**Product**
A rig for testing lower-limb exoskeletons: a hoist gantry with a deck, a jointed life-size dummy, and a powered exoskeleton with four driven joints (hips and knees).

**Who needs it, and why**
Test laboratories must repeat walking cycles for weeks, in the air and with loaded feet. People tire, vary and can be hurt.

**Goals**
- Dummy: an average adult, 1.6 to 1.75 m and 55 to 75 kg, whose arms hold a pose.
- Hip 25° back to 90° forward, knee 0 to 100°, ankle 20° each way.
- Each driven joint: 45 N m continuous, 100 N m peak, 120°/s.
- Passive drag in the dummy's leg joints, adjustable up to 15 N m.
- Hang 150 kg in all, ballast included, with the soles 100 mm clear of the deck.
- Record hip and knee angles, foot loads and hoist load.

**Limits**
- Ceiling 2.7 m; floor space 1.6 × 2.2 m, moving legs included.
- Arrives in parts through a double door 1.6 m wide and 2.0 m high.
- At most 300 kg without ballast; rolls, and stands braked.
- Withstands 300 N sideways at the top without tipping.
- Step up to the deck: 75 mm at most.

**Safety**
- Emergency stops to ISO 13850, one fixed and one for whoever works at the open front.
- With power cut, neither dummy nor legs may fall freely.
- Finger gap behind the folded knee to ISO 13854; electrics to IEC 60204-1.

**Interfaces**
- A separate control cabinet supplies 230 V, 48 V at 40 A, 5 V for sensors, and CAN.
- Dry indoor laboratory.

**Business**
- 20 a year, built to order.
- A mid-priced product: cost matters, but less than repeatable results.
- We have a general machine and fabrication shop with printing, finishing and assembly. Outside suppliers cast, forge, mould, form sheet and make circuit boards.

The designer's answer:

**What loads the rig**

Three cases govern. The first is picking up 150 kg, 1,470 N at rest. The second is a driven hip, whose peak torque reacts on the trunk. The third is the dummy standing on its toes, which puts about 170 N m on an ankle stop.

I budget 63 kg for the dummy and 20 kg for the exoskeleton. With guides and crossbar that leaves about 60 kg for ballast.

**Keeping the trunk still while the legs move**

A dummy hanging only from a rope is cheapest. But with its centre of gravity some 0.35 m below the sling eyes, a leg held straight out, an estimated 75 N m at the hip, tilts it by 75 / (1,470 × 0.35) = 0.15 rad, or 8°. A rigid mast stops that, but then the feet can't be set down under their own load.

So the hoist carries the weight and two vertical rails guide the trunk. A 22 mm S355 crossbar runs through the dummy's back to a size 25 carriage on each front post. If both hips push the same way at peak, each half of the bar takes 120 N m: 57 MPa, and 2° of twist over 530 mm. At the soles, 1.11 m below the bar, that is nearly 40 mm. It springs back, but whether the buyer's tests allow it is still to be asked; a 26 mm bar would halve it. Shims between carriages and bar take up the welded frame's scatter.

**A gantry that passes the door**

One-piece posts would make a frame 2.38 m high, too tall for the door. I split all four posts at 1,484 mm and join them with 80 × 80 × 3 sleeves, four M10 screws each. The lower frame is then 1,572 mm high over its sleeves.

Posts are 70 × 70 × 3 tube, beams and base rails 70 × 50 × 2.5, all S235. At the hoist's peak pull of 2.45 kN, the front beam sees 2,450 × 1,330 / 4 = 815 N m, about 90 MPa. Tubes are sawn, drilled in jigs, welded and powder-coated, which needs no tooling beyond the jigs.

The deck stands on its own ten feet between the base rails, so the feet press on the floor and not on the gantry. Its slats are 8 mm thick on 30 mm tube.

**Picking up softly with a one-speed hoist**

A bought 200 kg hoist lifts at 10 m/min. Its peak of 108 N m on a 44 mm radius is 2.45 kN, only 980 N above the full load. At 0.167 m/s the load path must therefore be softer than (980 / 0.167)² / 150, about 230 N/mm.

Each sling eye stands on a rod that draws a 23 N/mm die spring against a ring load cell. Together they give 46 N/mm, and the pick-up pull is 1,470 + 0.167 × √(46,000 × 150) = 1.9 kN. Even 2.0 kN uses only 41 of the 45 mm travel. The same cells record the hoist load and tell the controller when to stop while the rope is still taut.

**Four equal drives**

A two-stage planetary gear is cheaper. With 10 arcminutes of play it would let the sole wander 2.5 mm at 849 mm from the hip. I take a 100:1 strain wave set rated at 67 N m, a frameless 1.25 N m motor and a crossed roller bearing, in a housing 95 mm across.

The drive is rated at 54 N m, 120 N m peak and 132°/s. At 75% efficiency the peak asks 1.6 N m of the motor, so it lasts seconds only. Eight M6 screws at 12 kN hold the cup by friction: 8 × 12,000 × 0.15 × 15 mm = 216 N m. Two 6 mm dowels, 46 mm apart, pass the hip's torque to the hip beam at 2.6 kN each.

Housings are turned from 6061. The bearing cap, output hub and clamp disc are turned from 42CrMo4.

**Joining two legs that never quite line up**

Straps round the shells would copy a human wearer, but they slip and spoil repeatability. A rigid joint would make the two sets of axes fight. Instead, a steel pin from each exoskeleton link enters the dummy's bone 150 mm below the joint and turns in an acetal block that slides along the bone.

At 120 N m the pin carries 800 N. Its 22 mm shank sees about 74 MPa where it leaves its cone. The foot floats 1.5 mm each way on four rubber bushes for the same reason. The ankle's 10 mm stop pin sits at 42 mm radius, so standing on the toes loads it with 4 kN, or 52 MPa in shear.

**Joints that drag, and arms that stay put**

Each leg hinge runs on two 6002 bearings. A screw presses disc springs, up to 1,640 N, on two laminate discs. With friction of 0.3 at 19 mm, the drag reaches 2 × 0.3 × 1,640 × 0.019 = 19 N m.

Arms and neck use one kind of pivot: stud, friction disc, slotted plate, thrust bearing, disc springs and lock nut. The wrists have a smaller one, with a thrust washer for the bearing. The shoulders have three nested springs and hold 40 N m; a level arm asks about 13.

**Skin and bones for twenty a year**

Injection moulds for so many shells would never pay at this volume. Head, arms, pelvis and legs are printed in PA12 with 3 mm walls, and the hands nearly solid. The torso is too large to print cheaply, so its halves are vacuum-formed ABS with 3° of draft.

The leg bones are 40 × 40 × 3 steel tube, milled at the ends for forks and tongues of 6061. Steel bars bring head, trunk, thighs and shanks to weight. The pelvis front is a sprung flap that the thighs lift, because a fixed front would stop the hip near 33°.

**Cables, stops and power loss**

The gantry's sockets and its fixed stop button sit on plates that are wired on the bench and screwed over windows in the posts. A trunk cable hangs in a loop to the crossbar and ends at a distribution board in the back. The drives' cables hang in loops at the hips, which pay out as the hips bend. Four drives at 9 A take 36 A. Above 53 V a 4.7 ohm resistor takes the braking energy.

The drives have no holding brakes, which saves length and mass. When power goes, each board shorts its motor's phases, and a raised leg should sink at an estimated 10 to 15°/s. The hoist has a spring brake.

**Building and servicing it**

The lower frame comes first, then its front weights, the top frame, wired plates, rails, hoist and deck. Crossbar and trunk frame follow, then the dummy's legs, the exoskeleton from the side, the pelvis covers, neck, shells and arms. Each drive's cap lifts off on four screws, with enough lead to unplug the board.

**Check against the brief**

- **Dummy:** 1.68 m above the deck, within 1.6 to 1.75, met. 63 kg is a budget, to be weighed. The shoulders hold about three times what a level arm asks, if friction reaches 0.3; to be tested.
- **Travel:** hip 30° back and 100° forward, knee 110°, ankle 25° each way, where 25°, 90°, 100° and 20° are asked: met with the feet off the deck. For the hip's full travel the arms must be spread and the knee bent first.
- **Drives:** 54 and 120 N m, 132°/s, against 45, 100 and 120: met by rating; heating is to be tested. A straight level leg needs an estimated 75 N m, so it can be held only briefly.
- **Drag:** 19 N m if friction reaches 0.3; the 15 asked need 0.24, to be tested.
- **Hanging load:** the hoist, rated at 200 kg, and the beam, at 90 of S235's 235 MPa, carry 150 kg, but about 60 of it is ballast, and the model has no holder for that: missed. Before release it has to be worked out where 60 kg can sit on the trunk, clear of arms, legs and cables, and what it adds to the crossbar's bending and twist. If the hanging parts come out nearer 100 kg, ballast drops to 50 kg.
- **Lift:** 140 mm less 29 mm of spring give leaves 111 mm, against 100: met. An upright thigh with the knee bent about 18° and the toes fully down would need about 117, so with full ballast the toes can touch the deck unless the ankle is set nearer level.
- **Records:** joint encoders, ankle load cells, sole films and sling cells: met.
- **Size:** 1,437 mm wide and 2,391 high; 1,970 long at rest, about 2,030 with a leg stretched forward, within 1,600 × 2,200 and the 2,700 ceiling: met. Door: the lower frame is 1,437 wide and 1,572 high, for 1,600 × 2,000: met.
- **Mass:** the budget is 260 kg, and adding up the pieces gives nearer 292.5. That leaves 7.5 kg under the limit for the ballast holder: to be weighed.
- **Rolling and braking:** the gantry has eight braked castors, met. On plain feet alone the deck, 30 kg by budget, would have to be carried. So two fixed 50 mm wheels sit on lugs welded to its rear end, 4 mm clear of the floor. Lifting the front by about 70 mm, with some 150 N, sets them down, and the deck rolls separately: met.
- **Tipping:** a push of 300 N at the top asks 717 N m. By the budgeted masses the bare, empty gantry would resist 125 × 9.81 × 0.63 = 770 N m sideways, a thin margin. Pushed backwards it would tip, as its centre of gravity would lie only about 0.46 m ahead of the rear castors: 125 × 9.81 × 0.46 = 560 N m. So a steel bar of 60 × 60 × 360 mm and 10 kg is screwed on the front end of each base rail, 1.6 m ahead of those castors. That gives 145 × 9.81 × 0.63 = 900 N m sideways and 560 + 20 × 9.81 × 1.6 = 870 backwards. The masses are budgeted and the hoist sits off centre, so the gantry must pass its push test before any is delivered: to be tested.
- **Deck:** 66 mm of the 75 allowed, met.
- **Stops:** one on a post and one hand-held, red on yellow, latching, with two break contacts each: met in the rig. ISO 13850 also asks performance level c of the circuit, to be worked out with the cabinet's relay. Sinking after power loss: to be tested.
- **Knee gap:** the shells are set back 10 and 16 mm from the axis, which leaves over 25 mm: met.
- **Electrics:** the mains is fused, and hoist, top frame and inlet plate are earthed; IEC 60204-1 is to be tested. The drives' 36 A stays within the cabinet's 40, and its 230 V, 5 V and CAN have their connections: met.
- **Weeks of cycling:** not shown. Fatigue of crossbar welds and flexsplines, and heat and wear in the friction discs, have to be worked out for the buyer's cycle count.
- **Cost:** not costed; to be priced before release.

With the sling on, the head turns only 30° and nods back 9°, and the crossbar stops the arms about 1° behind vertical.

design.py (build123d, millimetres) builds the pieces and their assembly, and ends with product, the parts list, where each made piece names the folder of its shop programs. Its other words: bodies: what moves as one, the first standing still; joins: how the copies of a body hold; joints: a tree, each at 0 in the pose drawn; stops: copies that meet at the end of a range; loops: pins that close a linkage; couples: gears, screws, belts and cables; followers: pushed along until they touch; springs: their two ends; cables: drawn only; order: each copy with the way it comes from, and how far; show: about six seconds of the product at work; carries: the load of its use; yearly: how many are made in a year; spec: the ratings, loads, sizes and flows of such a product; drives: what moves each axis; tools: tool points with their payload; tolerances: datums, sizes and fits that matter, by piece. Part 1 of 6:

FILE: design.py
"""Lower-limb exoskeleton test dummy rig: gantry with hoist and lift guides, deck, jointed dummy and a four-drive exoskeleton."""

import functools
import math
from bisect import bisect
from collections import namedtuple
from itertools import accumulate

from build123d import *


X, Y, Z, ORIGIN = Vector(1, 0, 0), Vector(0, 1, 0), Vector(0, 0, 1), Vector()
BOTH = (1, -1)  # the dummy's left (+x) and right
ON_BASE, FROM_TOP = (Align.CENTER, Align.CENTER, Align.MIN), (Align.CENTER, Align.CENTER, Align.MAX)
PITCH = {2.5: 0.45, 3: 0.5, 4: 0.7, 5: 0.8, 6: 1, 8: 1.25, 10: 1.5, 12: 1.75}
PRESS = 0.02
SHELL_WALL = 3  # printed shells
BOSS_D, BOSS_BORE, BOSS_HOLE = 15, 9, 4.8  # screw wells of the shells
Drilling = namedtuple("Drilling", "at along d depth kind through head sink pitch")
RivetNut = namedtuple("RivetNut", "name d neck hole head proud behind thread grams")  # as set
CASTOR_NUT, FOOT_NUT, EARTH_NUT = RivetNut("Rivet nut M12", 12, 13.2, 16, 23, 2, 18, 12, 20), RivetNut("Rivet nut M8", 8, 9, 11, 16, 1.5, 12.9, 8, 7), RivetNut("Rivet nut M4", 4, 4.7, 6, 9, 1, 8.7, 4.5, 1.4)
SLEEVE_NUT, FLUSH_NUT = RivetNut("Flush rivet nut M10", 10, 11, 13, 14, 0, 15.4, 10, 8), RivetNut("Rivet nut M5", 5, 5.6, 7, 7.9, 0, 9.8, 5.5, 1.6)


def plain(at, along, d, depth, head=0, sink=0, through=True):
    """A drilled hole; with head and sink it is counterbored, with head alone countersunk."""
    return Drilling(Vector(at), along, d, depth, "drill", through, head, sink, 0)


def tapped(at, along, d, depth, through=False, pitch=0):
    return Drilling(Vector(at), along, d, depth, "tap", through, 0, 0, pitch or PITCH[d])


def reamed(at, along, d, depth, through=False):
    return Drilling(Vector(at), along, d, depth, "ream", through, round(d) + 0.8, 0, 0)


def press_seat(at, along, d, depth, through=False):
    """Reamed undersize for an m6 pin."""
    return reamed(at, along, d - PRESS, depth, through)


def bearing_seat(at, along, d, depth):
    """Bored to N7, down to a flat shoulder."""
    return press_seat(at, along, d, depth, True)._replace(kind="bore")


def nut_seat(at, along, nut, wall):
    """The hole for a blind rivet nut; a reduced head lies flush in a countersink."""
    return plain(at, along, nut.hole, wall, 0 if nut.proud else nut.head)


def polar(r, angle, z=0):
    return Vector(r * math.cos(math.radians(angle)), r * math.sin(math.radians(angle)), z)


def bolt_circle(d, count, z, first=0):
    return [polar(d / 2, first + 360 * k / count, z) for k in range(count)]


def corners(x, y, z=0):
    return [Vector(i * x, k * y, z) for i in BOTH for k in BOTH]


# ---- Gantry. The front posts stand on y = 0
GANTRY_W, GANTRY_H = 1400, 2380
REAR_Y, TOE_Y = 965, -960  # rear posts, front ends of the base rails
POST, BEAM_H = 70, 50
POST_WALL, BEAM_WALL = 3, 2.5
POST_X = (GANTRY_W - POST) / 2
CASTOR_H, CASTOR_WHEEL, CASTOR_TRAIL, CASTOR_STUD = 60, 50, 19, 25
CASTOR_Y = (-890, -295, 380, 850)
FRONT_WEIGHT, FRONT_WEIGHT_L, FRONT_WEIGHT_Y, FRONT_WEIGHT_BOLT = 60, 360, -770, 90  # 10 kg on each base rail keep the empty gantry from tipping backwards
BASE_TOP = CASTOR_H + CASTOR_NUT.proud + BEAM_H
BASE_L, TIE_L, SIDE_L = REAR_Y + POST / 2 - TOE_Y, GANTRY_W - 2 * POST, REAR_Y - POST
MIDDLE_Z, SPLICE_Z, BEAM_Z = 1275, 1484, GANTRY_H - BEAM_H
LOWER_POST_L, UPPER_POST_L = SPLICE_Z - BASE_TOP, BEAM_Z - SPLICE_Z
SLEEVE, SLEEVE_WALL, SLEEVE_L = 80, 3, 176  # 4 of play takes up the tubes' scatter, their coats and the seam, which lies behind
SLEEVE_BOLTS = (26, 66)  # each side of the splice
SLEEVE_PLAY = SLEEVE - 2 * SLEEVE_WALL - POST  # all behind the post: the screws draw the sleeve onto its front
RAIL_L, RAIL_Z, RAIL_PITCH, RAIL_COUNT = 1040, 873, 60, 18
RAIL_W, RAIL_H, RAIL_SINK = 23, 22, 9  # size 25 profile rail
CARRIAGE_L, CARRIAGE_W, CARRIAGE_H, CARRIAGE_BOLTS = 84, 48, 40, 35
RAIL_STATIONS = [(k - (RAIL_COUNT - 1) / 2) * RAIL_PITCH for k in range(RAIL_COUNT)]
RAIL_STOP_D, RAIL_STOP_L, RAIL_STOP_HOLES = 10, 20, (6, RAIL_COUNT - 1)  # spacers in two holes of each rail; the upper is 19 past the point where the hoist switches off
STRIP_W, STRIP_T, STRIP_Z = 16, 8, RAIL_Z - RAIL_L / 2  # the rails' screws go into a tapped strip inside the post
BAR_D, BAR_Z, END_BLOCK_T = 22, 1177, 18
SHIM_T = 2  # between carriage and end block; picked from 0.5 to 4 thick to suit the span of the welded frame
BAR_L = TIE_L - 2 * (CARRIAGE_H + SHIM_T) - 2
LIFT_RANGE = (RAIL_Z + RAIL_STATIONS[RAIL_STOP_HOLES[0]] + (RAIL_STOP_D + CARRIAGE_L) / 2 - BAR_Z, 140)  # below 0 only with the legs folded or the deck taken out
HOIST_Z, ROPE_R = BEAM_Z - 72, 44  # drum axis, and the rope's radius on the drum
HOIST_X, HOIST_HALF = (-342, 146), 70
STRAP_X, STRAP_W, STRAP_T, STRAP_BOLT_Y = (-190, 80), 72, 8, 55
LIMIT_BAR_Z, LIMIT_BAR_D = -105, 9  # the hoist's switch bar, below the drum's axis
SLING_D, SLING_T, SLING_LEG_X, EYE_X, EYE_Y = 50, 6, 16, 130, 40  # the plate is wider than the switch bar's loop, however it turns
SLING_Z = HOIST_Z + LIMIT_BAR_Z - LIMIT_BAR_D / 2 - SLING_T - LIFT_RANGE[1]  # it lifts the bar at the top of the stroke
MAINS_X, MAINS_OFFSET, MAINS_D, GROMMET_D, EARTH_X = -280, 18, 7.5, 14, -325  # the hoist's cable runs inside beam and upper post; an earth screw stands behind the beam
ENCODER_D, ENCODER_T, ENCODER_SCREW_Y, ENCODER_LEAD_X = 48, 14, 18, 200  # on the end of the hoist's drum
PLATE_W, PLATE_H, PLATE_T, PLATE_SCREW, PLATE_PORT, WINDOW = 56, 150, 3, 65, 35, (40, 110)  # wired plates over windows in the front posts, the stop button's on an outer face and the others behind
SOCKET_PLATE_Z, STOP_PLATE_Z, INLET_PLATE_Z = 260, 1150, 1680
SOCKET_L, FUSE_L, BUTTON_L, GLAND_L, GLAND_H = 14, 28, 42, 10, 24
HAND_STOP_D, HAND_STOP_L, HAND_STOP_Z, HAND_STOP_MAGNET = 45, 105, 910, 24  # whoever works at the open front takes this stop off the back of the post
STOP_LEAD_D, LEAD_GLAND_H = 6, 18
EARTH_STACK = [("Earth terminal", 1), ("Washer 4", 0.8), ("Spring washer 4", 0.9)]  # IEC 60204-1: each earth joint is locked, on a toothed washer that bites bare metal
TOOTHED_WASHER, EARTH_STUD_NUT = ("Toothed washer 4", 0.5), ("Nut M4", 3.2)
TRUNK_CABLE_D, TRUNK_CABLE_SAG_Z, CABLE_TIE_X = 13, 850, (-520, -450, -380)  # it hangs in a loop from post to crossbar
TRUNK_CABLE_Y = (BAR_D + TRUNK_CABLE_D) / 2


def plate_seats(z, way=Y):
    return [nut_seat(way * POST / 2 + Z * (z + k * PLATE_SCREW), -way, FLUSH_NUT, POST_WALL) for k in BOTH]


BASE_RAIL_HOLES = [*(nut_seat((0, -BEAM_H / 2, REAR_Y + POST / 2 - y), Y, CASTOR_NUT, BEAM_WALL) for y in CASTOR_Y),
                   *(nut_seat((0, BEAM_H / 2, REAR_Y + POST / 2 - FRONT_WEIGHT_Y - s * FRONT_WEIGHT_BOLT), -Y, SLEEVE_NUT, BEAM_WALL) for s in BOTH)]
FRONT_WEIGHT_HOLES = [plain((0, s * FRONT_WEIGHT_BOLT, FRONT_WEIGHT), -Z, 11, FRONT_WEIGHT, 18, 26) for s in BOTH]
VENT_HOLES = [plain((0, -BEAM_H / 2, 40), Y, 5, BEAM_WALL)]
HOIST_BEAM_HOLES = [*(plain((POST / 2, 0, GANTRY_W / 2 + x), -X, GROMMET_D, BEAM_WALL) for x in (MAINS_X, ENCODER_LEAD_X)),
                    *(plain((0, -BEAM_H / 2, GANTRY_W / 2 + s * (POST_X - MAINS_OFFSET)), Y, GROMMET_D, BEAM_WALL) for s in BOTH),
                    nut_seat((POST / 2, 0, GANTRY_W / 2 + EARTH_X), -X, EARTH_NUT, BEAM_WALL)]
SLEEVE_HOLES = [plain((0, -SLEEVE / 2, SLEEVE_L / 2 + s * z), Y, 12, SLEEVE) for s in BOTH for z in SLEEVE_BOLTS]
UPPER_POST_HOLES = [nut_seat((0, -POST / 2, z), Y, SLEEVE_NUT, POST_WALL) for z in SLEEVE_BOLTS]
INLET_POST_HOLES = UPPER_POST_HOLES + plate_seats(INLET_PLATE_Z - SPLICE_Z)
REAR_POST_HOLES = [nut_seat((0, -POST / 2, LOWER_POST_L - z), Y, SLEEVE_NUT, POST_WALL) for z in SLEEVE_BOLTS]
RAIL_SIDE_HOLES = {s: [plain((s * POST / 2, 0, RAIL_Z - BASE_TOP + z), X * -s, 7, POST_WALL) for z in RAIL_STATIONS] for s in BOTH}
GUIDE_POST_HOLES = REAR_POST_HOLES + RAIL_SIDE_HOLES[-1] + plate_seats(STOP_PLATE_Z - BASE_TOP, X)
NUT_STRIP_HOLES = [tapped((-STRIP_T / 2, 0, RAIL_Z - STRIP_Z + z), X, 6, STRIP_T, True) for z in RAIL_STATIONS]
SOCKET_POST_HOLES = REAR_POST_HOLES + RAIL_SIDE_HOLES[1] + plate_seats(STOP_PLATE_Z - BASE_TOP) + plate_seats(SOCKET_PLATE_Z - BASE_TOP)
END_BLOCK_HOLES = [*(plain(p, -Z, 6.6, END_BLOCK_T, 10.5, 6.5) for p in corners(CARRIAGE_BOLTS / 2, CARRIAGE_BOLTS / 2, END_BLOCK_T)), reamed((0, 0, END_BLOCK_T), -Z, BAR_D, END_BLOCK_T, True)]

# ---- Deck
DECK_W, DECK_FRONT, DECK_BACK, DECK_TOP = 800, -692, 456, 66
DECK_TUBE, DECK_WALL = 30, 2
SLAT_COUNT, SLAT_PITCH, SLAT_W, SLAT_T, SLAT_R = 10, 74, 68, 8, 3
DECK_X, DECK_Z = (DECK_W - DECK_TUBE) / 2, DECK_TOP - SLAT_T - DECK_TUBE / 2
DECK_END_Y, DECK_JOIST_Y = (DECK_FRONT + DECK_TUBE / 2, DECK_BACK - DECK_TUBE / 2), (-385, -70, 235)
DECK_SIDE_L, DECK_JOIST_L, SLAT_L = DECK_BACK - DECK_FRONT - 2 * DECK_TUBE, DECK_W - 2 * DECK_TUBE, DECK_BACK - DECK_FRONT - 6
DECK_FOOT_Y, DECK_FOOT_STUD = (-635, *DECK_JOIST_Y, 400), (17, 47)
DECK_WHEEL_D, DECK_WHEEL_W, DECK_AXLE_D, DECK_AXLE_L = 50, 19, 10, 20
DECK_WHEEL_X, DECK_WHEEL_Y, DECK_WHEEL_Z = 340, DECK_BACK + 29, DECK_WHEEL_D / 2 + 4  # clear of the floor until someone lifts the deck's front
DECK_LUG, DECK_LUG_T, DECK_LUG_Y, DECK_LUG_Z = 40, 12, DECK_BACK + 20, 37
DECK_LUG_HOLES = [tapped((DECK_LUG_T / 2, DECK_WHEEL_Y - DECK_LUG_Y, DECK_WHEEL_Z - DECK_LUG_Z), -X, 8, DECK_LUG_T, True)]
SLAT_X = [(k - (SLAT_COUNT - 1) / 2) * SLAT_PITCH for k in range(SLAT_COUNT)]
DECK_END_HOLES = [nut_seat((0, DECK_TUBE / 2, DECK_W / 2 + x), -Y, FLUSH_NUT, DECK_WALL) for x in SLAT_X]
DECK_SIDE_HOLES = [nut_seat((0, -DECK_TUBE / 2, DECK_BACK - DECK_TUBE - y), Y, FOOT_NUT, DECK_WALL) for y in DECK_FOOT_Y]
DECK_JOIST_HOLES = [plain((0, -DECK_TUBE / 2, 40), Y, 5, DECK_WALL)]  # vent
SLAT_HOLES = [plain((0, SLAT_T / 2, DECK_BACK - 3 - y), -Y, 5.5, SLAT_T, 11.2) for y in DECK_END_Y]

# ---- The dummy's axes
BODY_Y = -70  # the plane of shoulders, spine and legs
LEG_X, HIP_Z, THIGH_L, SHANK_L = 117, 915, 400, 375
KNEE_Z = HIP_Z - THIGH_L
ANKLE_Z = KNEE_Z - SHANK_L
SHOULDER_X, SHOULDER_Z, UPPER_ARM_L, FOREARM_L = 280, 1335, 400, 330
NECK_Y, NECK_Z = -120, 1472
HIP_RANGE, KNEE_RANGE, ANKLE_SWING = (-30, 100), (0, 110), 25  # past 100 the thigh nears the chest
SWING_RANGE, SPREAD_RANGE, ELBOW_RANGE = (-45, 150), (0, 25), (0, 130)
ARM_TWIST, WRIST_SWING, NECK_TURN, NECK_NOD = 45, 60, 45, 25  # each way; while the sling is hooked on, its ropes leave the head 30 of turn and 9 of backward nod
SWING_AT_BAR = -1.3  # in the rig the upper arm meets the crossbar here, before its pivot's slot ends
SWING_POSE, ELBOW_POSE, WRIST_POSE = 24, {1: 95, -1: 70}, {1: 8, -1: 38}

# ---- Friction pivots of arms, neck and the exoskeleton's ankles: stud, disc, slotted plate, thrust bearing or washer, disc springs and lock nut
Pivot = namedtuple("Pivot", "name r journal thread grip shoulder relief tip plate pin pin_l pin_r pin_depth reach wall")
LARGE = Pivot("Pivot", r=23, journal=12, thread=10, grip=14, shoulder=21.6, relief=2.5, tip=36.2, plate=12, pin=8, pin_l=26, pin_r=16, pin_depth=14, reach=60, wall=(16, 30))
SMALL = Pivot("Wrist", r=16, journal=8, thread=6, grip=9, shoulder=11.9, relief=1.6, tip=21.5, plate=8, pin=5, pin_l=18, pin_r=10.5, pin_depth=10, reach=38, wall=(9, 19))
ANKLE = LARGE._replace(name="Ankle", journal=16, pin=10, pin_l=28, pin_r=42, pin_depth=15)  # its stop bears the dummy's weight on the toes, 170 N m, or 4 kN on pin and stud
DISC_T, STUD_SLOT = 2, 1.5
THRUST_T, SPACER_T, SPRING_T, SPRING_H, WASHER_T = 4, 2.5, 1.5, 1.65, 2
WRIST_WASHER_T, WRIST_SPRING_T, WRIST_SPRING_H = 1.6, 0.6, 0.7
LUG_L, LUG_FOOT = 76, 24
ARM_FRAME_HALF, ARM_PLATE_T, ARM_PLATE_W, ARM_BOLT_Y = 30, 4, 44, 14
ELBOW_BLOCK_L, ELBOW_FOOT = 90, 30
TWIST_Z, ELBOW_BOLT_Z = -LUG_L - DISC_T - LARGE.plate / 2, ELBOW_BLOCK_L - ELBOW_FOOT / 2
FOREARM_NECK = 62
COVER_SCREW_X, COVER_SCREW_Z = 12, 30  # in a knuckle's wall
UPPER_ARM_SCREW_Z, FOREARM_SCREW_Z, HAND_SCREW_Z, HEAD_SCREW_Z = (-150, -245), (-170, -235), -58, (88, 108)
HAND_TANG_W, HAND_TANG_L = 20, 70
THUMB_SCREW_X, THUMB_SCREW_Z = 57, ELBOW_BOLT_Z - UPPER_ARM_L  # on each side of the upper arm, above its hem
SKULL, SKULL_H, SKULL_SHIFT = 70, 64, 15


def base_holes(size, at, along, toward, through=0):
    """The stud's thread and the stop pin's hole in the face that a friction disc lies on."""
    thin = 0 < through < size.pin_depth + 4
    return [tapped(at, along, size.thread, through or size.grip + size.relief, bool(through)), press_seat(Vector(at) + toward * size.pin_r, along, size.pin, through if thin else size.pin_depth, thin)]


def knuckle_holes(size, toward):
    return [reamed((0, 0, size.reach - DISC_T), -Z, size.journal, size.plate, True), *base_holes(size, (0, size.wall[0], 0), Y, toward, size.wall[1] - size.wall[0])]


KNUCKLE_HOLES = knuckle_holes(LARGE, -Z) + [tapped((s * COVER_SCREW_X, LARGE.wall[1], COVER_SCREW_Z), -Y, 4, 9) for s in BOTH]
WRIST_KNUCKLE_HOLES = knuckle_holes(SMALL, Z)
LUG_HOLES = [reamed((0, LARGE.wall[0] - DISC_T, 0), -Y, LARGE.journal, LARGE.plate, True), *base_holes(LARGE, (0, 0, -LUG_L), Z, -Y)]
TWIST_PLATE_HOLES = [reamed((0, 0, LARGE.plate / 2), -Z, LARGE.journal, LARGE.plate, True), *(tapped(p, X * -math.copysign(1, p.X), 5, 10) for p in corners(ARM_FRAME_HALF, ARM_BOLT_Y))]
ELBOW_BLOCK_HOLES = [*base_holes(LARGE, (0, LARGE.plate / 2 + DISC_T, 0), Y, -Z, ARM_FRAME_HALF - LARGE.plate / 2 - DISC_T),
                     *(tapped(p, Y * -math.copysign(1, p.Y), 5, 10) for p in corners(ARM_BOLT_Y, ARM_FRAME_HALF, -ELBOW_BOLT_Z)),
                     *(tapped((0, s * ARM_FRAME_HALF, -ELBOW_BOLT_Z), Y * -s, 5, 10) for s in BOTH)]
ARM_PLATE_BOLTS = [(-z, s * ARM_BOLT_Y) for z in (TWIST_Z, ELBOW_BOLT_Z - UPPER_ARM_L) for s in BOTH]
ARM_PLATE_HOLES = [tapped((-z, 0, ARM_PLATE_T), -Z, 4, ARM_PLATE_T, True) for z in UPPER_ARM_SCREW_Z]
FOREARM_BONE_HOLES = [reamed((0, LARGE.plate / 2, 0), -Y, LARGE.journal, LARGE.plate, True), *base_holes(SMALL, (0, 0, SMALL.reach - FOREARM_L), Z, -X),
                      *(tapped((SMALL.r, 0, z), -X, 4, 9) for z in FOREARM_SCREW_Z)]
HAND_PLATE_HOLES = [reamed((0, SMALL.wall[0] - DISC_T, 0), -Y, SMALL.journal, SMALL.plate, True), tapped((0, SMALL.wall[0] - DISC_T, HAND_SCREW_Z), -Y, 4, SMALL.plate, True)]
SKULL_HOLES = [plain((0, SKULL_SHIFT, SKULL_H), -Z, 11, SKULL_H, 18, 26), plain((-LARGE.pin_r, SKULL_SHIFT, 0), Z, LARGE.pin + 0.2, 14, through=False),
               *(tapped((0, SKULL / 2, z - LUG_L), -Y, 4, 9) for z in HEAD_SCREW_Z)]

# ---- Trunk frame
TRUNK_BAR = 50
PELVIS_L, PELVIS_Z = 360, 1020
SHOULDER_L = 2 * (SHOULDER_X - LARGE.reach)
SPINE_W, SPINE_Z = 80, PELVIS_Z + TRUNK_BAR / 2
SPINE_L, NECK_POST_L = SHOULDER_Z - TRUNK_BAR / 2 - SPINE_Z, NECK_Z - LARGE.reach - SHOULDER_Z + TRUNK_BAR / 2
WAIST_HALF, CHEST_HALF, WAIST_STAY_Z, CHEST_STAY_Z = 198, 232, 1075, 1284
STAY_W, STAY_T, STAY_SCREW_Y = 40, 10, 12
DRAFT = 3  # of the torso's halves, from their seam
SEAM_SLOPE = math.tan(math.radians(DRAFT))
SPINE_BLOCK_H, SPINE_BLOCK_BACK, SPINE_BLOCK_SINK = 70, 22, 28
SPINE_BOLTS = corners(22, 24)
CLIP_REACH, CLIP_RISE = 10, 5  # a cable clip's loop, from its screw and from its face
SPINE_CLIP_Y, SPINE_CLIP_Z = -30, 10
SENSOR_LOOP = ((-50, 60, 32), (36, 55, -35))  # from the hip's centre: the leg's sensor leads hang in an S that pays out as they wrap under the hinge
SENSOR_RUN_Y = 15  # behind the bone's centre, they slide between the coupling pin and the shell's ribs
WEIGHT_L, WEIGHT_H, WEIGHT_T, WEIGHT_Z = 230, 80, 20, 1052
WEIGHT_BOLT_X, WEIGHT_BOLT_Z = 60, 1034
HIP_BEAM_T, HIP_BEAM_H, HIP_BEAM_Z, HIP_BEAM_BOLT_X = 30, 60, 1025, (-146, -30, 30, 146)
HIP_FORK_L, HIP_BOLT_Y = PELVIS_Z - TRUNK_BAR / 2 - HIP_Z, 14
HIP_DOWELS, HIP_BEAM_DOWEL_X = [Vector(15, HIP_BOLT_Y) * s for s in BOTH], 80  # two dowels in each hip fork and two in the hip beam keep the dummy's hip axis in line with the drives'
HIP_DOWEL_DEPTH, HIP_DOWEL_SLOT = 8, (7.5, 6.05)  # the fork takes its second dowel in a slot that points at the first, and is clocked to 0.04 degree
POST_L = 85  # hexagon posts of back panel and hip covers
COVER_POST_X, COVER_POST_Z, COVER_END_Y, COVER_END_Z = 175, 1009, -9, 1002
PANEL_W, PANEL_H, PANEL_T, PANEL_Z = 160, 130, 3, 1280
PANEL_POSTS = [(70, SHOULDER_Z), (25, 1223)]
RESISTOR_L, RESISTOR_W, RESISTOR_H, RESISTOR_FOOT = 98, 47.5, 24, 3.5
RESISTOR_SCREWS, RESISTOR_LUG = corners(29, 18.5), Vector(61, 0, 12)  # the panel cools the brake resistor
THERMOSTAT_AT, THERMOSTAT_PITCH, THERMOSTAT_EAR, THERMOSTAT_TAB = Vector(0, 36), 24, 0.7, Vector(6, 0, 20)  # on the panel, just above the resistor
THERMOSTAT_SCREWS = [THERMOSTAT_AT + X * s * THERMOSTAT_PITCH / 2 for s in BOTH]
HUB_BOARD_W, HUB_BOARD_H, HUB_BOARD_Z = 120, 70, 1268
HUB_BOARD_SCREWS, DRIVE_PLUGS, SENSOR_PLUGS = corners(25, 19), {"hip": (50, -29), "knee": (50, -17)}, [(55, y) for y in (-3, 12, 27)]
BUS_PLUGS = {"hip": (14, -25), "knee": (40, -4)}  # each drive's two CAN pairs
SUPPLY_PLUG, SIGNAL_PLUG, RESISTOR_PLUG, SLING_PLUG = (38, 9), (38, 28), (-38, 9), (24, 30)
BOARD_T, STANDOFF_L = 1.6, 5

# Each lifting eye stands on a rod that draws a spring up against a load cell, in a bracket under the shoulder beam. Heights are from the eye's seat
EYE_STEP, EYE_BRACKET_W, EYE_BRACKET_H, EYE_FOOT_T, EYE_BOLT_X, EYE_BOLT_Y = 3, 44, 30, 18, 11, -8
EYE_Z = SHOULDER_Z - TRUNK_BAR / 2 + EYE_STEP
EYE_ROD_D, EYE_BUSH_D, EYE_CELL_H, EYE_HEAD_T, EYE_TRAVEL = 14, 16, 15, 6, 45
EYE_SPRING_D, EYE_SPRING_BORE, EYE_SPRING_FREE, EYE_SPRING_L, EYE_SPRING_RATE = 32, 16, 139, 136, 23  # picking up dummy and ballast at full speed pulls 2.0 kN, and takes 41 of the travel
EYE_CELL_Z = -EYE_BRACKET_H - EYE_CELL_H
EYE_SPRING_Z, EYE_STOP_Z = EYE_CELL_Z - EYE_SPRING_L, EYE_CELL_Z - EYE_TRAVEL
SLING_ROD_PROFILE = [(0, EYE_SPRING_Z - EYE_HEAD_T), (EYE_SPRING_D / 2 - 0.5, EYE_SPRING_Z - EYE_HEAD_T), (EYE_SPRING_D / 2 - 0.5, EYE_SPRING_Z), (EYE_SPRING_BORE / 2 - 0.1, EYE_SPRING_Z),
                     (EYE_SPRING_BORE / 2 - 0.1, EYE_STOP_Z), (EYE_ROD_D / 2 - 0.025, EYE_STOP_Z), (EYE_ROD_D / 2 - 0.025, -0.5), (EYE_ROD_D / 2 - 0.5, 0), (0, 0)]
SLING_ROD_HOLES = [tapped(ORIGIN, -Z, 10, 20)]
SLING_BRACKET_HOLES = [reamed(ORIGIN, -Z, EYE_BUSH_D, EYE_BRACKET_H, True), *(tapped((s * EYE_BOLT_X, EYE_BOLT_Y - EYE_Y, -EYE_STEP), -Z, 8, EYE_FOOT_T, True) for s in BOTH)]

SWING_PIN = Vector(0, -math.cos(math.radians(sum(SWING_RANGE) / 2)), math.sin(math.radians(sum(SWING_RANGE) / 2)))
SHOULDER_BEAM_HOLES = [h for s in BOTH for h in (*base_holes(LARGE, (s * SHOULDER_L / 2, 0, 0), X * -s, SWING_PIN),
                                                 *(plain((s * EYE_X + k * EYE_BOLT_X, EYE_BOLT_Y, TRUNK_BAR / 2), -Z, 9, TRUNK_BAR, 14, 16) for k in BOTH),
                                                 tapped((s * PANEL_POSTS[0][0], TRUNK_BAR / 2, 0), -Y, 4, 9))]
PELVIS_BEAM_HOLES = [*(tapped(p, Z, 8, 14) for p in corners(LEG_X, HIP_BOLT_Y, -TRUNK_BAR / 2)),
                     *(press_seat(p + (s * LEG_X, 0, -TRUNK_BAR / 2), Z, 6, 9) for s in BOTH for p in HIP_DOWELS),
                     *(press_seat((s * HIP_BEAM_DOWEL_X, TRUNK_BAR / 2, HIP_BEAM_Z - PELVIS_Z), -Y, 6, 9) for s in BOTH),
                     *(tapped((x, TRUNK_BAR / 2, HIP_BEAM_Z - PELVIS_Z), -Y, 8, 14) for x in HIP_BEAM_BOLT_X),
                     *(tapped((s * WEIGHT_BOLT_X, -TRUNK_BAR / 2, WEIGHT_BOLT_Z - PELVIS_Z), Y, 8, 14) for s in BOTH),
                     *(tapped((s * COVER_POST_X, -TRUNK_BAR / 2, COVER_POST_Z - PELVIS_Z), Y, 4, 9) for s in BOTH),
                     *(tapped((s * PELVIS_L / 2, COVER_END_Y, COVER_END_Z - PELVIS_Z), X * -s, 4, 9) for s in BOTH)]
SPINE_HOLES = [*(tapped((p.X, TRUNK_BAR / 2, BAR_Z + p.Y - SPINE_Z), -Y, 8, 14) for p in SPINE_BOLTS),
               *(tapped((p.X, TRUNK_BAR / 2, HUB_BOARD_Z + p.Y - SPINE_Z), -Y, 3, 6) for p in HUB_BOARD_SCREWS),
               *(tapped((s * PANEL_POSTS[1][0], TRUNK_BAR / 2, PANEL_POSTS[1][1] - SPINE_Z), -Y, 4, 9) for s in BOTH)]
NECK_POST_HOLES = base_holes(LARGE, (0, 0, NECK_POST_L), -Z, -X)
STAY_HOLES = [tapped((STAY_SCREW_Y * SEAM_SLOPE, s * STAY_SCREW_Y, STAY_T / 2), polar(1, -s * DRAFT), 4, 9) for s in BOTH]
TRUNK_WEIGHT_HOLES = [plain((-WEIGHT_T / 2, WEIGHT_BOLT_Z - WEIGHT_Z, WEIGHT_L / 2 + s * WEIGHT_BOLT_X), X, 9, WEIGHT_T) for s in BOTH]
SPINE_BLOCK_T = SPINE_BLOCK_BACK - BODY_Y - TRUNK_BAR / 2
SPINE_BLOCK_HOLES = [*(plain((p.X, SPINE_BLOCK_BACK, p.Y), -Y, 9, SPINE_BLOCK_T, 14, SPINE_BLOCK_SINK) for p in SPINE_BOLTS), reamed((SPINE_W / 2, 0, 0), -X, BAR_D, SPINE_W, True),
                     *(tapped((s * SPINE_W / 2, SPINE_CLIP_Y, SPINE_CLIP_Z), X * -s, 4, 9) for s in BOTH)]

# ---- Dummy's legs. A hinge's frame has X along its axis and the fork above it
BONE, BONE_WALL = 40, 3
EYE_R, TONGUE_T = 23, 18
FORK_W, FORK_ROOT, BONE_START = 44, 38, 50
PRESSER_T, PRESSER_D, PRESSER_L, PRESSER_PIN_R = 3, 20, 12.5, 16  # steel pressure plates, whose hubs slide in the fork's cheeks
PRESSER_X = TONGUE_T / 2 + DISC_T
FORK_GAP = 2 * (PRESSER_X + PRESSER_T) + 0.4
BONE_SOCKET, BONE_SOCKET_R, BONE_SOCKET_L = 35.2, 6.5, 46  # both ends of the tube are milled out, past its weld bead and the scatter of its bore
SPIGOT, SPIGOT_L, SPIGOT_LEAD, SPIGOT_SCREWS = BONE_SOCKET - 0.1, BONE_SOCKET_L - 1, 1, (12, 33)
LEG_BEARING, LEG_SHOULDER_D, LEG_PILOT_H = (15, 32, 9), 28, 1  # two 6002 in one bore with a shoulder; the second and a boss stand proud, as pilots for the friction discs
READER_Z = 32
HINGE_SPRING_H, HINGE_WASHER_T, HINGE_SHAFT_L = 1.6, 4, 48  # the shaft ends 2.2 inside the hub, so that its screw presses the springs and takes up wear
PRESSER_PROFILE = [(8, 0), (EYE_R - 1.5, 0), (EYE_R - 0.5, 1), (EYE_R - 0.5, PRESSER_T), (9.985, PRESSER_T), (9.985, PRESSER_L - 0.4), (9.6, PRESSER_L), (7.8, PRESSER_L), (7.5, PRESSER_L - 0.3), (7.5, 0.5)]
PRESSER_HOLES = [reamed((PRESSER_PIN_R, 0, 0), Z, 6.05, PRESSER_T, True)]
HINGE_SHAFT_PROFILE = [(0, -4), (12, -4), (12, 0), (7.49, 0), (7.49, HINGE_SHAFT_L - 0.5), (7, HINGE_SHAFT_L), (0, HINGE_SHAFT_L)]
HINGE_SHAFT_HOLES = [tapped((0, 0, HINGE_SHAFT_L), -Z, 10, 20)]
COUPLING_Z, COUPLING_D, COUPLING_JOURNAL, COUPLING_PLAY = -150, 22, 14, 6  # the pin from the exoskeleton, below hip or knee, and how far it slides each way
SLIDER_W, SLIDER_D, SLIDER_RIM, SLIDER_SLOT = 20, 24, 3, 46  # it turns in a block that bears on both walls of the bone
SLIDER_PROFILE = [(7.5, 0), (SLIDER_D / 2 - 1, 0), (SLIDER_D / 2, 1), (SLIDER_D / 2, BONE + 3), (15, BONE + 3), (15, BONE + 3 + SLIDER_RIM), (8, BONE + 3 + SLIDER_RIM),
                  (COUPLING_JOURNAL / 2, BONE + 2 + SLIDER_RIM), (COUPLING_JOURNAL / 2, 0.5)]
LEG_WEIGHT_W, LEG_WEIGHT_T, LEG_WEIGHT_Z, LEG_WEIGHT_SCREW = 60, 40, -186, 14
THIGH_WEIGHT_L, SHANK_WEIGHT_L = 126, 66
LEG_RIB_Z, LEG_RIB_H, LEG_RIB_T, LEG_SEAM = (-105, -268), 12, 14, 0.4  # the shells' halves are screwed together through the bone
FLANGE_Z, CELL_Z, FOOT_Z, FOOTPLATE_Z = -29, -36, -50, -65  # top faces, below the ankle
CELL_D, CELL_PCD = 62, 50
FOOT_L, FOOT_W, HEEL_Y, TOE_T = 252, 96, 62, 7.5
FOOT_SCREWS = [p - Y * 125 for p in corners(25, 25)]
FOOT_BUSH_D, FOOT_BUSH_L, FOOT_WASHER_D, FOOT_WASHER_T = 12, 9, 16, 1.5  # the foot floats on four rubber bushes, 1.5 each way, so that the two legs do not strain each other
FOOTPLATE_T, FILM_T, SOLE_T = 6, 1, 2
AMPLIFIER, AMPLIFIER_Y, AMPLIFIER_SCREW_X, SENSOR_PLUG_L = (44, 20, 12), 46, 16, 24  # on the heel
TAIL_SLOT, TAIL_Y = (20, 6), 65  # the sole film's flat tail comes up here
SOLE_OUTLINE = [(-52, 75), (-52, -180), (20, -228), (115, -228), (150, -185), (110, -75), (55, 35), (50, 75)]
FOOTPLATE_OUTLINE = [*SOLE_OUTLINE[:6], (125, -48), (183, -48), (183, 48), SOLE_OUTLINE[-1]]

READER_SCREW = plain((FORK_W / 2, 0, READER_Z), -X, 4.5, (FORK_W - FORK_GAP) / 2, 8, 4.5)
FORK_HOLES = [reamed((FORK_W / 2, 0, 0), -X, PRESSER_D, FORK_W, True), press_seat((FORK_W / 2, 0, PRESSER_PIN_R), -X, 6, FORK_W, True), READER_SCREW]
LEG_FORK_HOLES = FORK_HOLES + [tapped((0, -SPIGOT / 2, BONE_START + z), Y, 8, 20) for z in SPIGOT_SCREWS]
HIP_FORK_HOLES = FORK_HOLES + [reamed(HIP_DOWELS[0] + Z * HIP_FORK_L, -Z, 6, HIP_DOWEL_DEPTH), *(plain((0, s * HIP_BOLT_Y, FORK_ROOT), Z, 9, HIP_FORK_L - FORK_ROOT, 14, 24) for s in BOTH)]
TONGUE_HOLES = [plain((TONGUE_T / 2, 0, 0), -X, LEG_SHOULDER_D, TONGUE_T + LEG_PILOT_H), bearing_seat((TONGUE_T / 2, 0, 0), -X, LEG_BEARING[1], TONGUE_T - LEG_PILOT_H)]
LEG_TONGUE_HOLES = TONGUE_HOLES + [tapped((0, -SPIGOT / 2, -BONE_START - z), Y, 8, 20) for z in SPIGOT_SCREWS]
ANKLE_TONGUE_HOLES = TONGUE_HOLES + [plain(p, Z, 4.5, FLANGE_Z - CELL_Z) for p in bolt_circle(CELL_PCD, 4, CELL_Z, 45)]
LEG_WEIGHT_HOLES = [plain((0, LEG_WEIGHT_T / 2, s * LEG_WEIGHT_SCREW), -Y, 5.5, LEG_WEIGHT_T, 10, 35) for s in BOTH]
FOOT_HOLES = [*(plain(p, Z, 4.5, FOOT_Z - FOOTPLATE_Z, 8, 8) for p in bolt_circle(CELL_PCD, 4, FOOTPLATE_Z)), *(plain(p + Z * (FOOTPLATE_Z + TOE_T), -Z, FOOT_BUSH_D, TOE_T) for p in FOOT_SCREWS),
              *(tapped((s * AMPLIFIER_SCREW_X, AMPLIFIER_Y, FOOT_Z), -Z, 4, 10) for s in BOTH)]


def bone_holes(length):
    return [*(plain((0, -BONE / 2, z), Y, 8.5, BONE_WALL) for s in SPIGOT_SCREWS for z in (-BONE_START - s, BONE_START + s - length)),
            *(nut_seat((0, BONE / 2, LEG_WEIGHT_Z + s * LEG_WEIGHT_SCREW), -Y, FLUSH_NUT, BONE_WALL) for s in BOTH),
            *(plain((0, BONE / 2, z), -Y, 5, BONE) for z in LEG_RIB_Z)]


# ---- Exoskeleton. A drive's frame stands on its output face, with Z outward and X down
DRIVE_X, DRIVE_R, DRIVE_L, RATIO = 245, 47.5, 133, 100
OUTPUT_D, OUTPUT_PCD, CUP_PCD, CASE_PCD, CAP_PCD, BOARD_PCD = 50, 38, 30, 75, 88, 62
SEAL_Z, ROLLER_Z, CLAMP_Z, CUP_Z, CUP_RING_Z, SPLINE_Z = 3, 14, 24, 28.2, 33.5, 50
CUP_RING_D, CUP_RING_T, GENERATOR_L = 44, 3, 15.2
FRONT_BEARING_Z, STATOR_Z, REAR_BEARING_Z, SHIELD_WEB_Z, SHIELD_Z, CAP_Z, SHIELD_TOP = 67.2, 81, 102, 106, 109, 113.5, 116.5
ROTOR_STEP, WHEEL_Z, ROTOR_END, CAP_FLOOR, CAP_BORE = 70, 108.5, 112.5, 131, 79
WHEEL_D, WHEEL_H, WHEEL_TRACK_R = 25.4, 6.4, 11  # the rotor's optical code wheel runs 2 under its reader
CAP_WALL = DRIVE_R - CAP_BORE / 2
HALL_ANGLE, HALL_PLUG_X, CAN_PLUG = -10, 32.6, (19.5, 14.5)
FRONT_BEARING, REAR_BEARING = (15, 24, 5), (12, 21, 5)  # 6802 and 6801, both sealed (2RS)
DRIVER_D, DRIVER_Z, SUPPLY_PINS = 76, CAP_Z + STANDOFF_L, [(-13.5, 30), (-13.5, 25)]  # XT30 plug: plus, minus
KEY_W, KEY_L, KEY_Z, KEY_FLOOR = 4, 12, 57.5, 3  # DIN 6885 A
SENSING_ROD_D, SENSING_ROD_L = 3, DRIVER_Z - 2 - CLAMP_Z  # its magnet stands clear of the rotor shaft, which is not magnetic
ROD_BUSH_D, ROD_BUSH_L, ROD_BUSH_BORE = 7, 8, 3.2  # it shuts the rotor shaft round the rod, so that oil runs back to the reducer through the wider front bore and never reaches the code wheel
ROD_BUSH_PROFILE = [(ROD_BUSH_BORE / 2, 0), (ROD_BUSH_D / 2 - 0.4, 0), (ROD_BUSH_D / 2 + 2 * PRESS, 0.5), (ROD_BUSH_D / 2 + 2 * PRESS, ROD_BUSH_L), (ROD_BUSH_BORE / 2, ROD_BUSH_L)]
ROD_BUSH_SEAT = [(ROD_BUSH_D / 2 + 0.3, ROTOR_END), (ROD_BUSH_D / 2, ROTOR_END - 0.3), (ROD_BUSH_D / 2, ROTOR_END - ROD_BUSH_L), (3, ROTOR_END - ROD_BUSH_L)]
LEAD_R, PHASE_HOLE_D, PHASE_ANGLES = 30, 2, (160, 180, 200)
STOP_R, STOP_D, STOP_GROOVE_W, STOP_GROOVE_H = 40, 8, 9, 7.5
SOCKET_Z, PLUG_R, PLUG_L = 124.5, 30, 30
# The cap stands 0.1 off the housing, so that its screws clamp the roller bearing's split ring. Spigots, screw heads and socket threads are closed with liquid gasket
BEARING_CAP_PROFILE = [(31.5, 3), (45.5, 3), (DRIVE_R, 5), (DRIVE_R, 11.9), (32.48, 11.9), (32.48, 13.5), (32, ROLLER_Z), (28, ROLLER_Z), (28, 10), (31, 10), (31, 3.5)]
GEAR_HOUSING_PROFILE = [(33, 12), (47, 12), (DRIVE_R, 12.5), (DRIVE_R, 54), (47, 54.5), (43, 54.5), (42.5, 54), (42.5, SPLINE_Z), (33, SPLINE_Z), (33, 31), (29, 27), (29, CLAMP_Z), (32.5, CLAMP_Z), (32.5, 12.5)]
MOTOR_HOUSING_PROFILE = [(43, 55), (47, 55), (DRIVE_R, 55.5), (DRIVE_R, SHIELD_Z - 0.5), (47, SHIELD_Z), (35.3, SHIELD_Z), (35.025, SHIELD_Z - 0.3), (35.025, STATOR_Z), (34, STATOR_Z), (34, 75.2),
                         (12.4, 75.2), (12, 74.8), (12, FRONT_BEARING_Z), (10.5, FRONT_BEARING_Z), (10.5, 66), (32.5, 66), (32.5, 60), (42.5, 60), (42.5, 55.5)]
BEARING_CLIP_Z = FRONT_BEARING_Z + FRONT_BEARING[2]  # lip and circlip hold the front bearing against the wave generator's thrust, both ways
BEARING_CLIP_GROOVE = (25.2, BEARING_CLIP_Z, BEARING_CLIP_Z + 1.3)  # DIN 472, 24 x 1.2: diameter, from, to
END_SHIELD_PROFILE = [(11, REAR_BEARING_Z), (15, REAR_BEARING_Z), (15, SHIELD_WEB_Z), (34.7, SHIELD_WEB_Z), (35, SHIELD_WEB_Z + 0.3), (35, SHIELD_Z), (DRIVE_R, SHIELD_Z), (DRIVE_R, CAP_Z), (39.47, CAP_Z),
                      (39.47, SHIELD_TOP - 0.5), (39, SHIELD_TOP), (37, SHIELD_TOP), (37, CAP_Z), (15, CAP_Z), (15, 109.5), (8.5, 109.5), (8.5, 108), (10.5, 108), (10.5, REAR_BEARING_Z + 0.5)]
DRIVE_CAP_PROFILE = [(41.6, CAP_Z), (DRIVE_R, CAP_Z), (DRIVE_R, DRIVE_L - 0.6), (46.9, DRIVE_L), (35, DRIVE_L), (34.5, DRIVE_L + 0.5), (0, DRIVE_L + 0.5), (0, CAP_FLOOR), (CAP_BORE / 2, CAP_FLOOR), (CAP_BORE / 2, CAP_Z + 2.1)]
HUB_END = CLAMP_Z - 0.02  # faced that much shorter than the roller bearing's inner ring, so that the clamp disc grips both; the seat is k5
OUTPUT_HUB_PROFILE = [(8, 0), (24, 0), (24.99, 1), (24.99, ROLLER_Z), (20.005, ROLLER_Z), (20.005, 23.5), (19.5, HUB_END), (8.5, HUB_END), (8, 23.5)]
CLAMP_DISC_PROFILE = [(0, 21), (7.5, 21), (7.99, 21.5), (7.99, CLAMP_Z), (24, CLAMP_Z), (24, CUP_Z), (9.99, CUP_Z), (9.99, 32), (9.5, 32.5), (0, 32.5)]
ROTOR_SHAFT_PROFILE = [(2, 47), (5, 47), (5.49, 47.5), (5.49, 65.5), (7, 65.5), (7.505, 66), (7.505, BEARING_CLIP_Z), (8.75, BEARING_CLIP_Z), (8.75, 77), (22, 77), (22, 79), (19.98, 79), (19.98, 100.5),
                       (19.5, 101), (7.25, 101), (7.25, REAR_BEARING_Z), (6.005, REAR_BEARING_Z), (6.005, WHEEL_Z - 0.3), (5.7, WHEEL_Z), (4.98, WHEEL_Z), (4.98, ROTOR_END - 0.3), (4.7, ROTOR_END),
                       *ROD_BUSH_SEAT, (3, ROTOR_STEP), (2, ROTOR_STEP - 0.6)]  # bearing seats m5
CIRCLIP_GROOVE = (10.5, SPLINE_Z - 1.1, SPLINE_Z)  # DIN 471, 11 x 1: diameter, from, to
BRACKET_Z, BRACKET_R, BRACKET_W = (-12, 2), 33, 42
PAD_X, PAD_SCREW_X = (-110, -52), (-98, -65)
INNER_BAR_Z, INNER_BAR_W, INNER_BAR_TOP, INNER_BAR_LIP = (18, 30), 32, 82, 2
LINK_Z, LINK_W, LINK_L = (30, 64), 24, 295
LINK_STEP_X, LINK_LOW_Z = 205, 51  # the link is thinner below this step, and at its ears
SADDLE_ANGLE, SADDLE_R, SADDLE_SCREW_Z = 30, 56, (35.5, 45.5)
CLAMP_X, LINK_ADJUST, CLAMP_SINK = (125, 245), 20, 15  # screw and knob clamp a link's length, 20 each way; it is set once to the dummy, and is no joint
COUPLING_TIP, COUPLING_STEP = LEG_X - 6 - DRIVE_X, LEG_X + BONE / 2 + SLIDER_RIM + 1.5 - DRIVE_X  # the tip passes beside the pelvis cover; the step keeps the slide block in the bone
COUPLING_THREAD = 16  # fine, tightened to 80 N m
COUPLING_PROFILE = [(0, COUPLING_TIP), (5.5, COUPLING_TIP), (6.96, COUPLING_TIP + 3), (6.96, COUPLING_STEP - 1.5), (8, COUPLING_STEP), (COUPLING_D / 2, COUPLING_STEP), (COUPLING_D / 2, -22), (16, 4), (16, 18),
                    (COUPLING_THREAD / 2, 18), (COUPLING_THREAD / 2, 29.2), (COUPLING_THREAD / 2 - 0.6, 29.8), (0, 29.8)]
LINK_PAD_L, LINK_PAD_W, LINK_PAD_H, LINK_PAD_SCREW = 100, 42, 16, 38  # round the coupling pin's collar
ANKLE_BRACKET_Z, ANKLE_BRACKET_W, ANKLE_SCREW_Y = (32, 47), 90, (-32, -12, 12, 32)
ANKLE_BRACKET_T, ANKLE_BUSH_D, ANKLE_HEAD_D, ANKLE_HEAD_T = ANKLE_BRACKET_Z[1] - ANKLE_BRACKET_Z[0], 18, 22, 3  # the stud is pressed through the bracket, and has neither thread nor groove where it bends: 82 MPa
HIP_BEAM_L = 2 * (DRIVE_X + BRACKET_Z[0])
HIP_BEAM_END = Vector(HIP_Z - HIP_BEAM_Z, (TRUNK_BAR + HIP_BEAM_T) / 2)  # in the left hip drive's frame
HIP_BEAM_SCREW, HIP_BEAM_DOWEL = 9, 23
CLIP_X = (110, 228)

CASE_SCREWS = bolt_circle(CASE_PCD, 12, 0, 15)
SADDLE_SCREWS = [(polar(1, s * SADDLE_ANGLE), z) for s in BOTH for z in SADDLE_SCREW_Z]
SADDLE_DOWEL, OUTPUT_DOWEL = Vector(DRIVE_R, 0, sum(SADDLE_SCREW_Z) / 2), polar(OUTPUT_PCD / 2, 22.5)
BEARING_CAP_HOLES = [*(plain(p + Z * SEAL_Z, Z, 4.5, 9, 7.5, 4.5) for p in CASE_SCREWS), press_seat((STOP_R, 0, SEAL_Z), Z, STOP_D, 9, True)]
GEAR_HOUSING_HOLES = [*(plain(p + Z * 12, Z, 4.5, SPLINE_Z - 12) for p in CASE_SCREWS), *(tapped(way * DRIVE_R + Z * z, -way, 5, 9) for way, z in SADDLE_SCREWS), press_seat(SADDLE_DOWEL, -X, 6, 8)]
MOTOR_HOUSING_HOLES = [*(tapped(p + Z * 60, Z, 4, 9) for p in CASE_SCREWS), *(tapped(p, -Z, d, 8) for d, first in ((3, 45), (2.5, 0)) for p in bolt_circle(CAP_PCD, 4, SHIELD_Z, first))]
END_SHIELD_HOLES = [*(plain(p, -Z, 2.9, CAP_Z - SHIELD_Z, 5, 2.8) for p in bolt_circle(CAP_PCD, 4, CAP_Z)), *(plain(p, -Z, 3.4, CAP_Z - SHIELD_Z) for p in bolt_circle(CAP_PCD, 4, CAP_Z, 45)),
                    *(tapped(p, -Z, 3, CAP_Z - SHIELD_WEB_Z, True) for p in bolt_circle(BOARD_PCD, 4, CAP_Z, 45)), *(plain(polar(LEAD_R, a, CAP_Z), -Z, 8, CAP_Z - SHIELD_WEB_Z) for a in (HALL_ANGLE, *PHASE_ANGLES))]
DRIVE_CAP_HOLES = [*(plain(p, -Z, 3.4, DRIVE_L - CAP_Z) for p in bolt_circle(CAP_PCD, 4, DRIVE_L, 45)), tapped((0, DRIVE_R, SOCKET_Z), -Y, 12, CAP_WALL + 0.6, True, 1.5)]
OUTPUT_HUB_HOLES = [*(tapped(p, Z, 5, 10.5) for p in bolt_circle(OUTPUT_PCD, 8, 0)), press_seat(OUTPUT_DOWEL, Z, 4, 6), *(tapped(p, -Z, 6, 9.5) for p in bolt_circle(CUP_PCD, 8, HUB_END, 22.5))]
CLAMP_DISC_HOLES = [*(plain(p, -Z, 6.6, CUP_Z - CLAMP_Z) for p in bolt_circle(CUP_PCD, 8, CUP_Z, 22.5)), reamed((0, 0, 32.5), -Z, SENSING_ROD_D + 0.03, 32.5 - CLAMP_Z)]
OUTER_LINK_HOLES = [*(plain(way * SADDLE_R + Z * z, -way, 5.5, SADDLE_R - DRIVE_R + 0.5) for way, z in SADDLE_SCREWS), reamed(SADDLE_DOWEL - X * 0.2, X, 6, 9),
                    *(tapped((x, s * LINK_W / 2, LINK_Z[0] + 10), Y * -s, 4, 8, True) for x in CLIP_X for s in BOTH)]
BAR_HOLES = [*(tapped((x, 0, INNER_BAR_Z[1]), -Z, 8, 12, True) for x in CLAMP_X), tapped((-COUPLING_Z, 0, INNER_BAR_Z[1]), -Z, COUPLING_THREAD, 12, True, 1),
             *(tapped((s * LINK_PAD_SCREW - COUPLING_Z, 0, INNER_BAR_Z[1]), -Z, 4, 12, True) for s in BOTH)]
LINK_PAD_HOLES = [plain((s * LINK_PAD_SCREW, 0, LINK_PAD_H), -Z, BOSS_HOLE, LINK_PAD_H, BOSS_BORE, LINK_PAD_H - SHELL_WALL) for s in BOTH]
THIGH_BAR_HOLES = BAR_HOLES + [tapped((THIGH_L + x, 0, INNER_BAR_Z[1]), -Z, 8, 12, True) for x in PAD_SCREW_X]
SHANK_BAR_HOLES = BAR_HOLES + [reamed((SHANK_L, 0, INNER_BAR_Z[1]), -Z, ANKLE_BUSH_D, 12, True)]

ANKLE_BRACKET_HOLES = [reamed((0, 0, ANKLE_BRACKET_Z[1]), -Z, ANKLE.journal, ANKLE_BRACKET_T, True), press_seat((ANKLE.pin_r, 0, ANKLE_BRACKET_Z[0]), Z, ANKLE.pin, ANKLE_BRACKET_T, True),
                       *(tapped((-FOOTPLATE_Z, y, sum(ANKLE_BRACKET_Z) / 2), -X, 5, 17) for y in ANKLE_SCREW_Y)]
ANKLE_SCREW_X = DRIVE_X + sum(ANKLE_BRACKET_Z) / 2 - LEG_X
HIP_BEAM_HOLES = [*(plain((x, HIP_BEAM_T / 2, 0), -Y, 9, HIP_BEAM_T, 14, 11) for x in HIP_BEAM_BOLT_X), *(tapped((s * LEG_X - CLIP_REACH, HIP_BEAM_T / 2, 0), -Y, 4, 9) for s in BOTH),
                  *(reamed((s * HIP_BEAM_DOWEL_X, HIP_BEAM_T / 2, 0), -Y, 6, HIP_BEAM_T, True) for s in BOTH),
                  *(h for s in BOTH for k in BOTH for h in (tapped((s * HIP_BEAM_L / 2, 0, k * HIP_BEAM_SCREW), X * -s, 8, 17), press_seat((s * HIP_BEAM_L / 2, 0, k * HIP_BEAM_DOWEL), X * -s, 6, 8)))]


def bracket_holes(side, hip):
    low, high = BRACKET_Z
    holes = [*(plain(p, Z, 5.5, -low, 9.5, 5) for p in bolt_circle(OUTPUT_PCD, 8, low)), plain(OUTPUT_DOWEL, -Z, 4.2, -low, 5)]
    if not hip:
        return holes + [plain((x, 0, low), Z, 9, INNER_BAR_Z[0] - low, 14, 11) for x in PAD_SCREW_X]
    end = Vector(HIP_BEAM_END.X, side * HIP_BEAM_END.Y, high)
    dowels = [reamed(end + X * k * HIP_BEAM_DOWEL, -Z, 6, high - low, True) for k in BOTH]  # the two carry the hip's torque
    return holes + dowels + [plain(end + X * k * HIP_BEAM_SCREW, -Z, 9, high - low, 14, 8) for k in BOTH]


def footplate_holes(side):
    return [*(tapped(p + Z * FOOTPLATE_T, -Z, 4, FOOTPLATE_T, True) for p in FOOT_SCREWS), *(plain((side * ANKLE_SCREW_X, y, 0), Z, 5.5, FOOTPLATE_T, 11.2) for y in ANKLE_SCREW_Y)]


# ---- Skin. Rows are (z, half width, front y, back y, fullness: 2 an ellipse, 4 nearly square), each in its link's frame
TORSO_WALL = 2.5  # formed sheet after thinning
STAY_SETBACK = TORSO_WALL + 0.08
TORSO_ROWS = [(940, 204, -172, 112, 3.8), (1015, 201, -180, 112, 3.8), (1055, WAIST_HALF, -186, 112, 3.8), (1095, WAIST_HALF, -190, 113, 3.8), (1150, 203, -193, 118, 3.8),
              (1215, 214, -196, 124, 3.8), (1274, CHEST_HALF, -195, 126, 3.8), (1305, CHEST_HALF, -189, 126, 3.8), (1345, CHEST_HALF, -172, 120, 3.55), (1382, 230, -150, 98, 3.1),
              (1402, 217, -134, 74, 2.4), (1414, 176, -127, 58, 2.1), (1426, 128, -123, 46, 2), (1444, 96, -121, 34, 2), (1460, 79, -119, 27, 2.2), (1476, 72, -118, 24, 2.3)]
WAIST_Z, COLLAR_Z, BACK_HEM_Z = 1018, 1464, 970
SHOULDER_NOTCH_R, NOTCH_PLAY = 41, 3
BACK_VENT_X, BACK_VENT_Z, BACK_VENT = 132, 1135, (150, 24)
SLING_EXIT_X, SLING_EXIT_D = 123, 20
PELVIS_ROWS = [(795, 105, -86, 80, 2.4), (825, 140, -118, 90, 2.5), (860, 172, -140, 100, 2.85), (905, 200, -158, 108, 3.1), (950, 216, -169, 112, 3.45),
               (985, 215, -175, 112, 3.7), (WAIST_Z, 202, -180, 112, 3.8), (1035, 198, -182, 112, 3.8)]
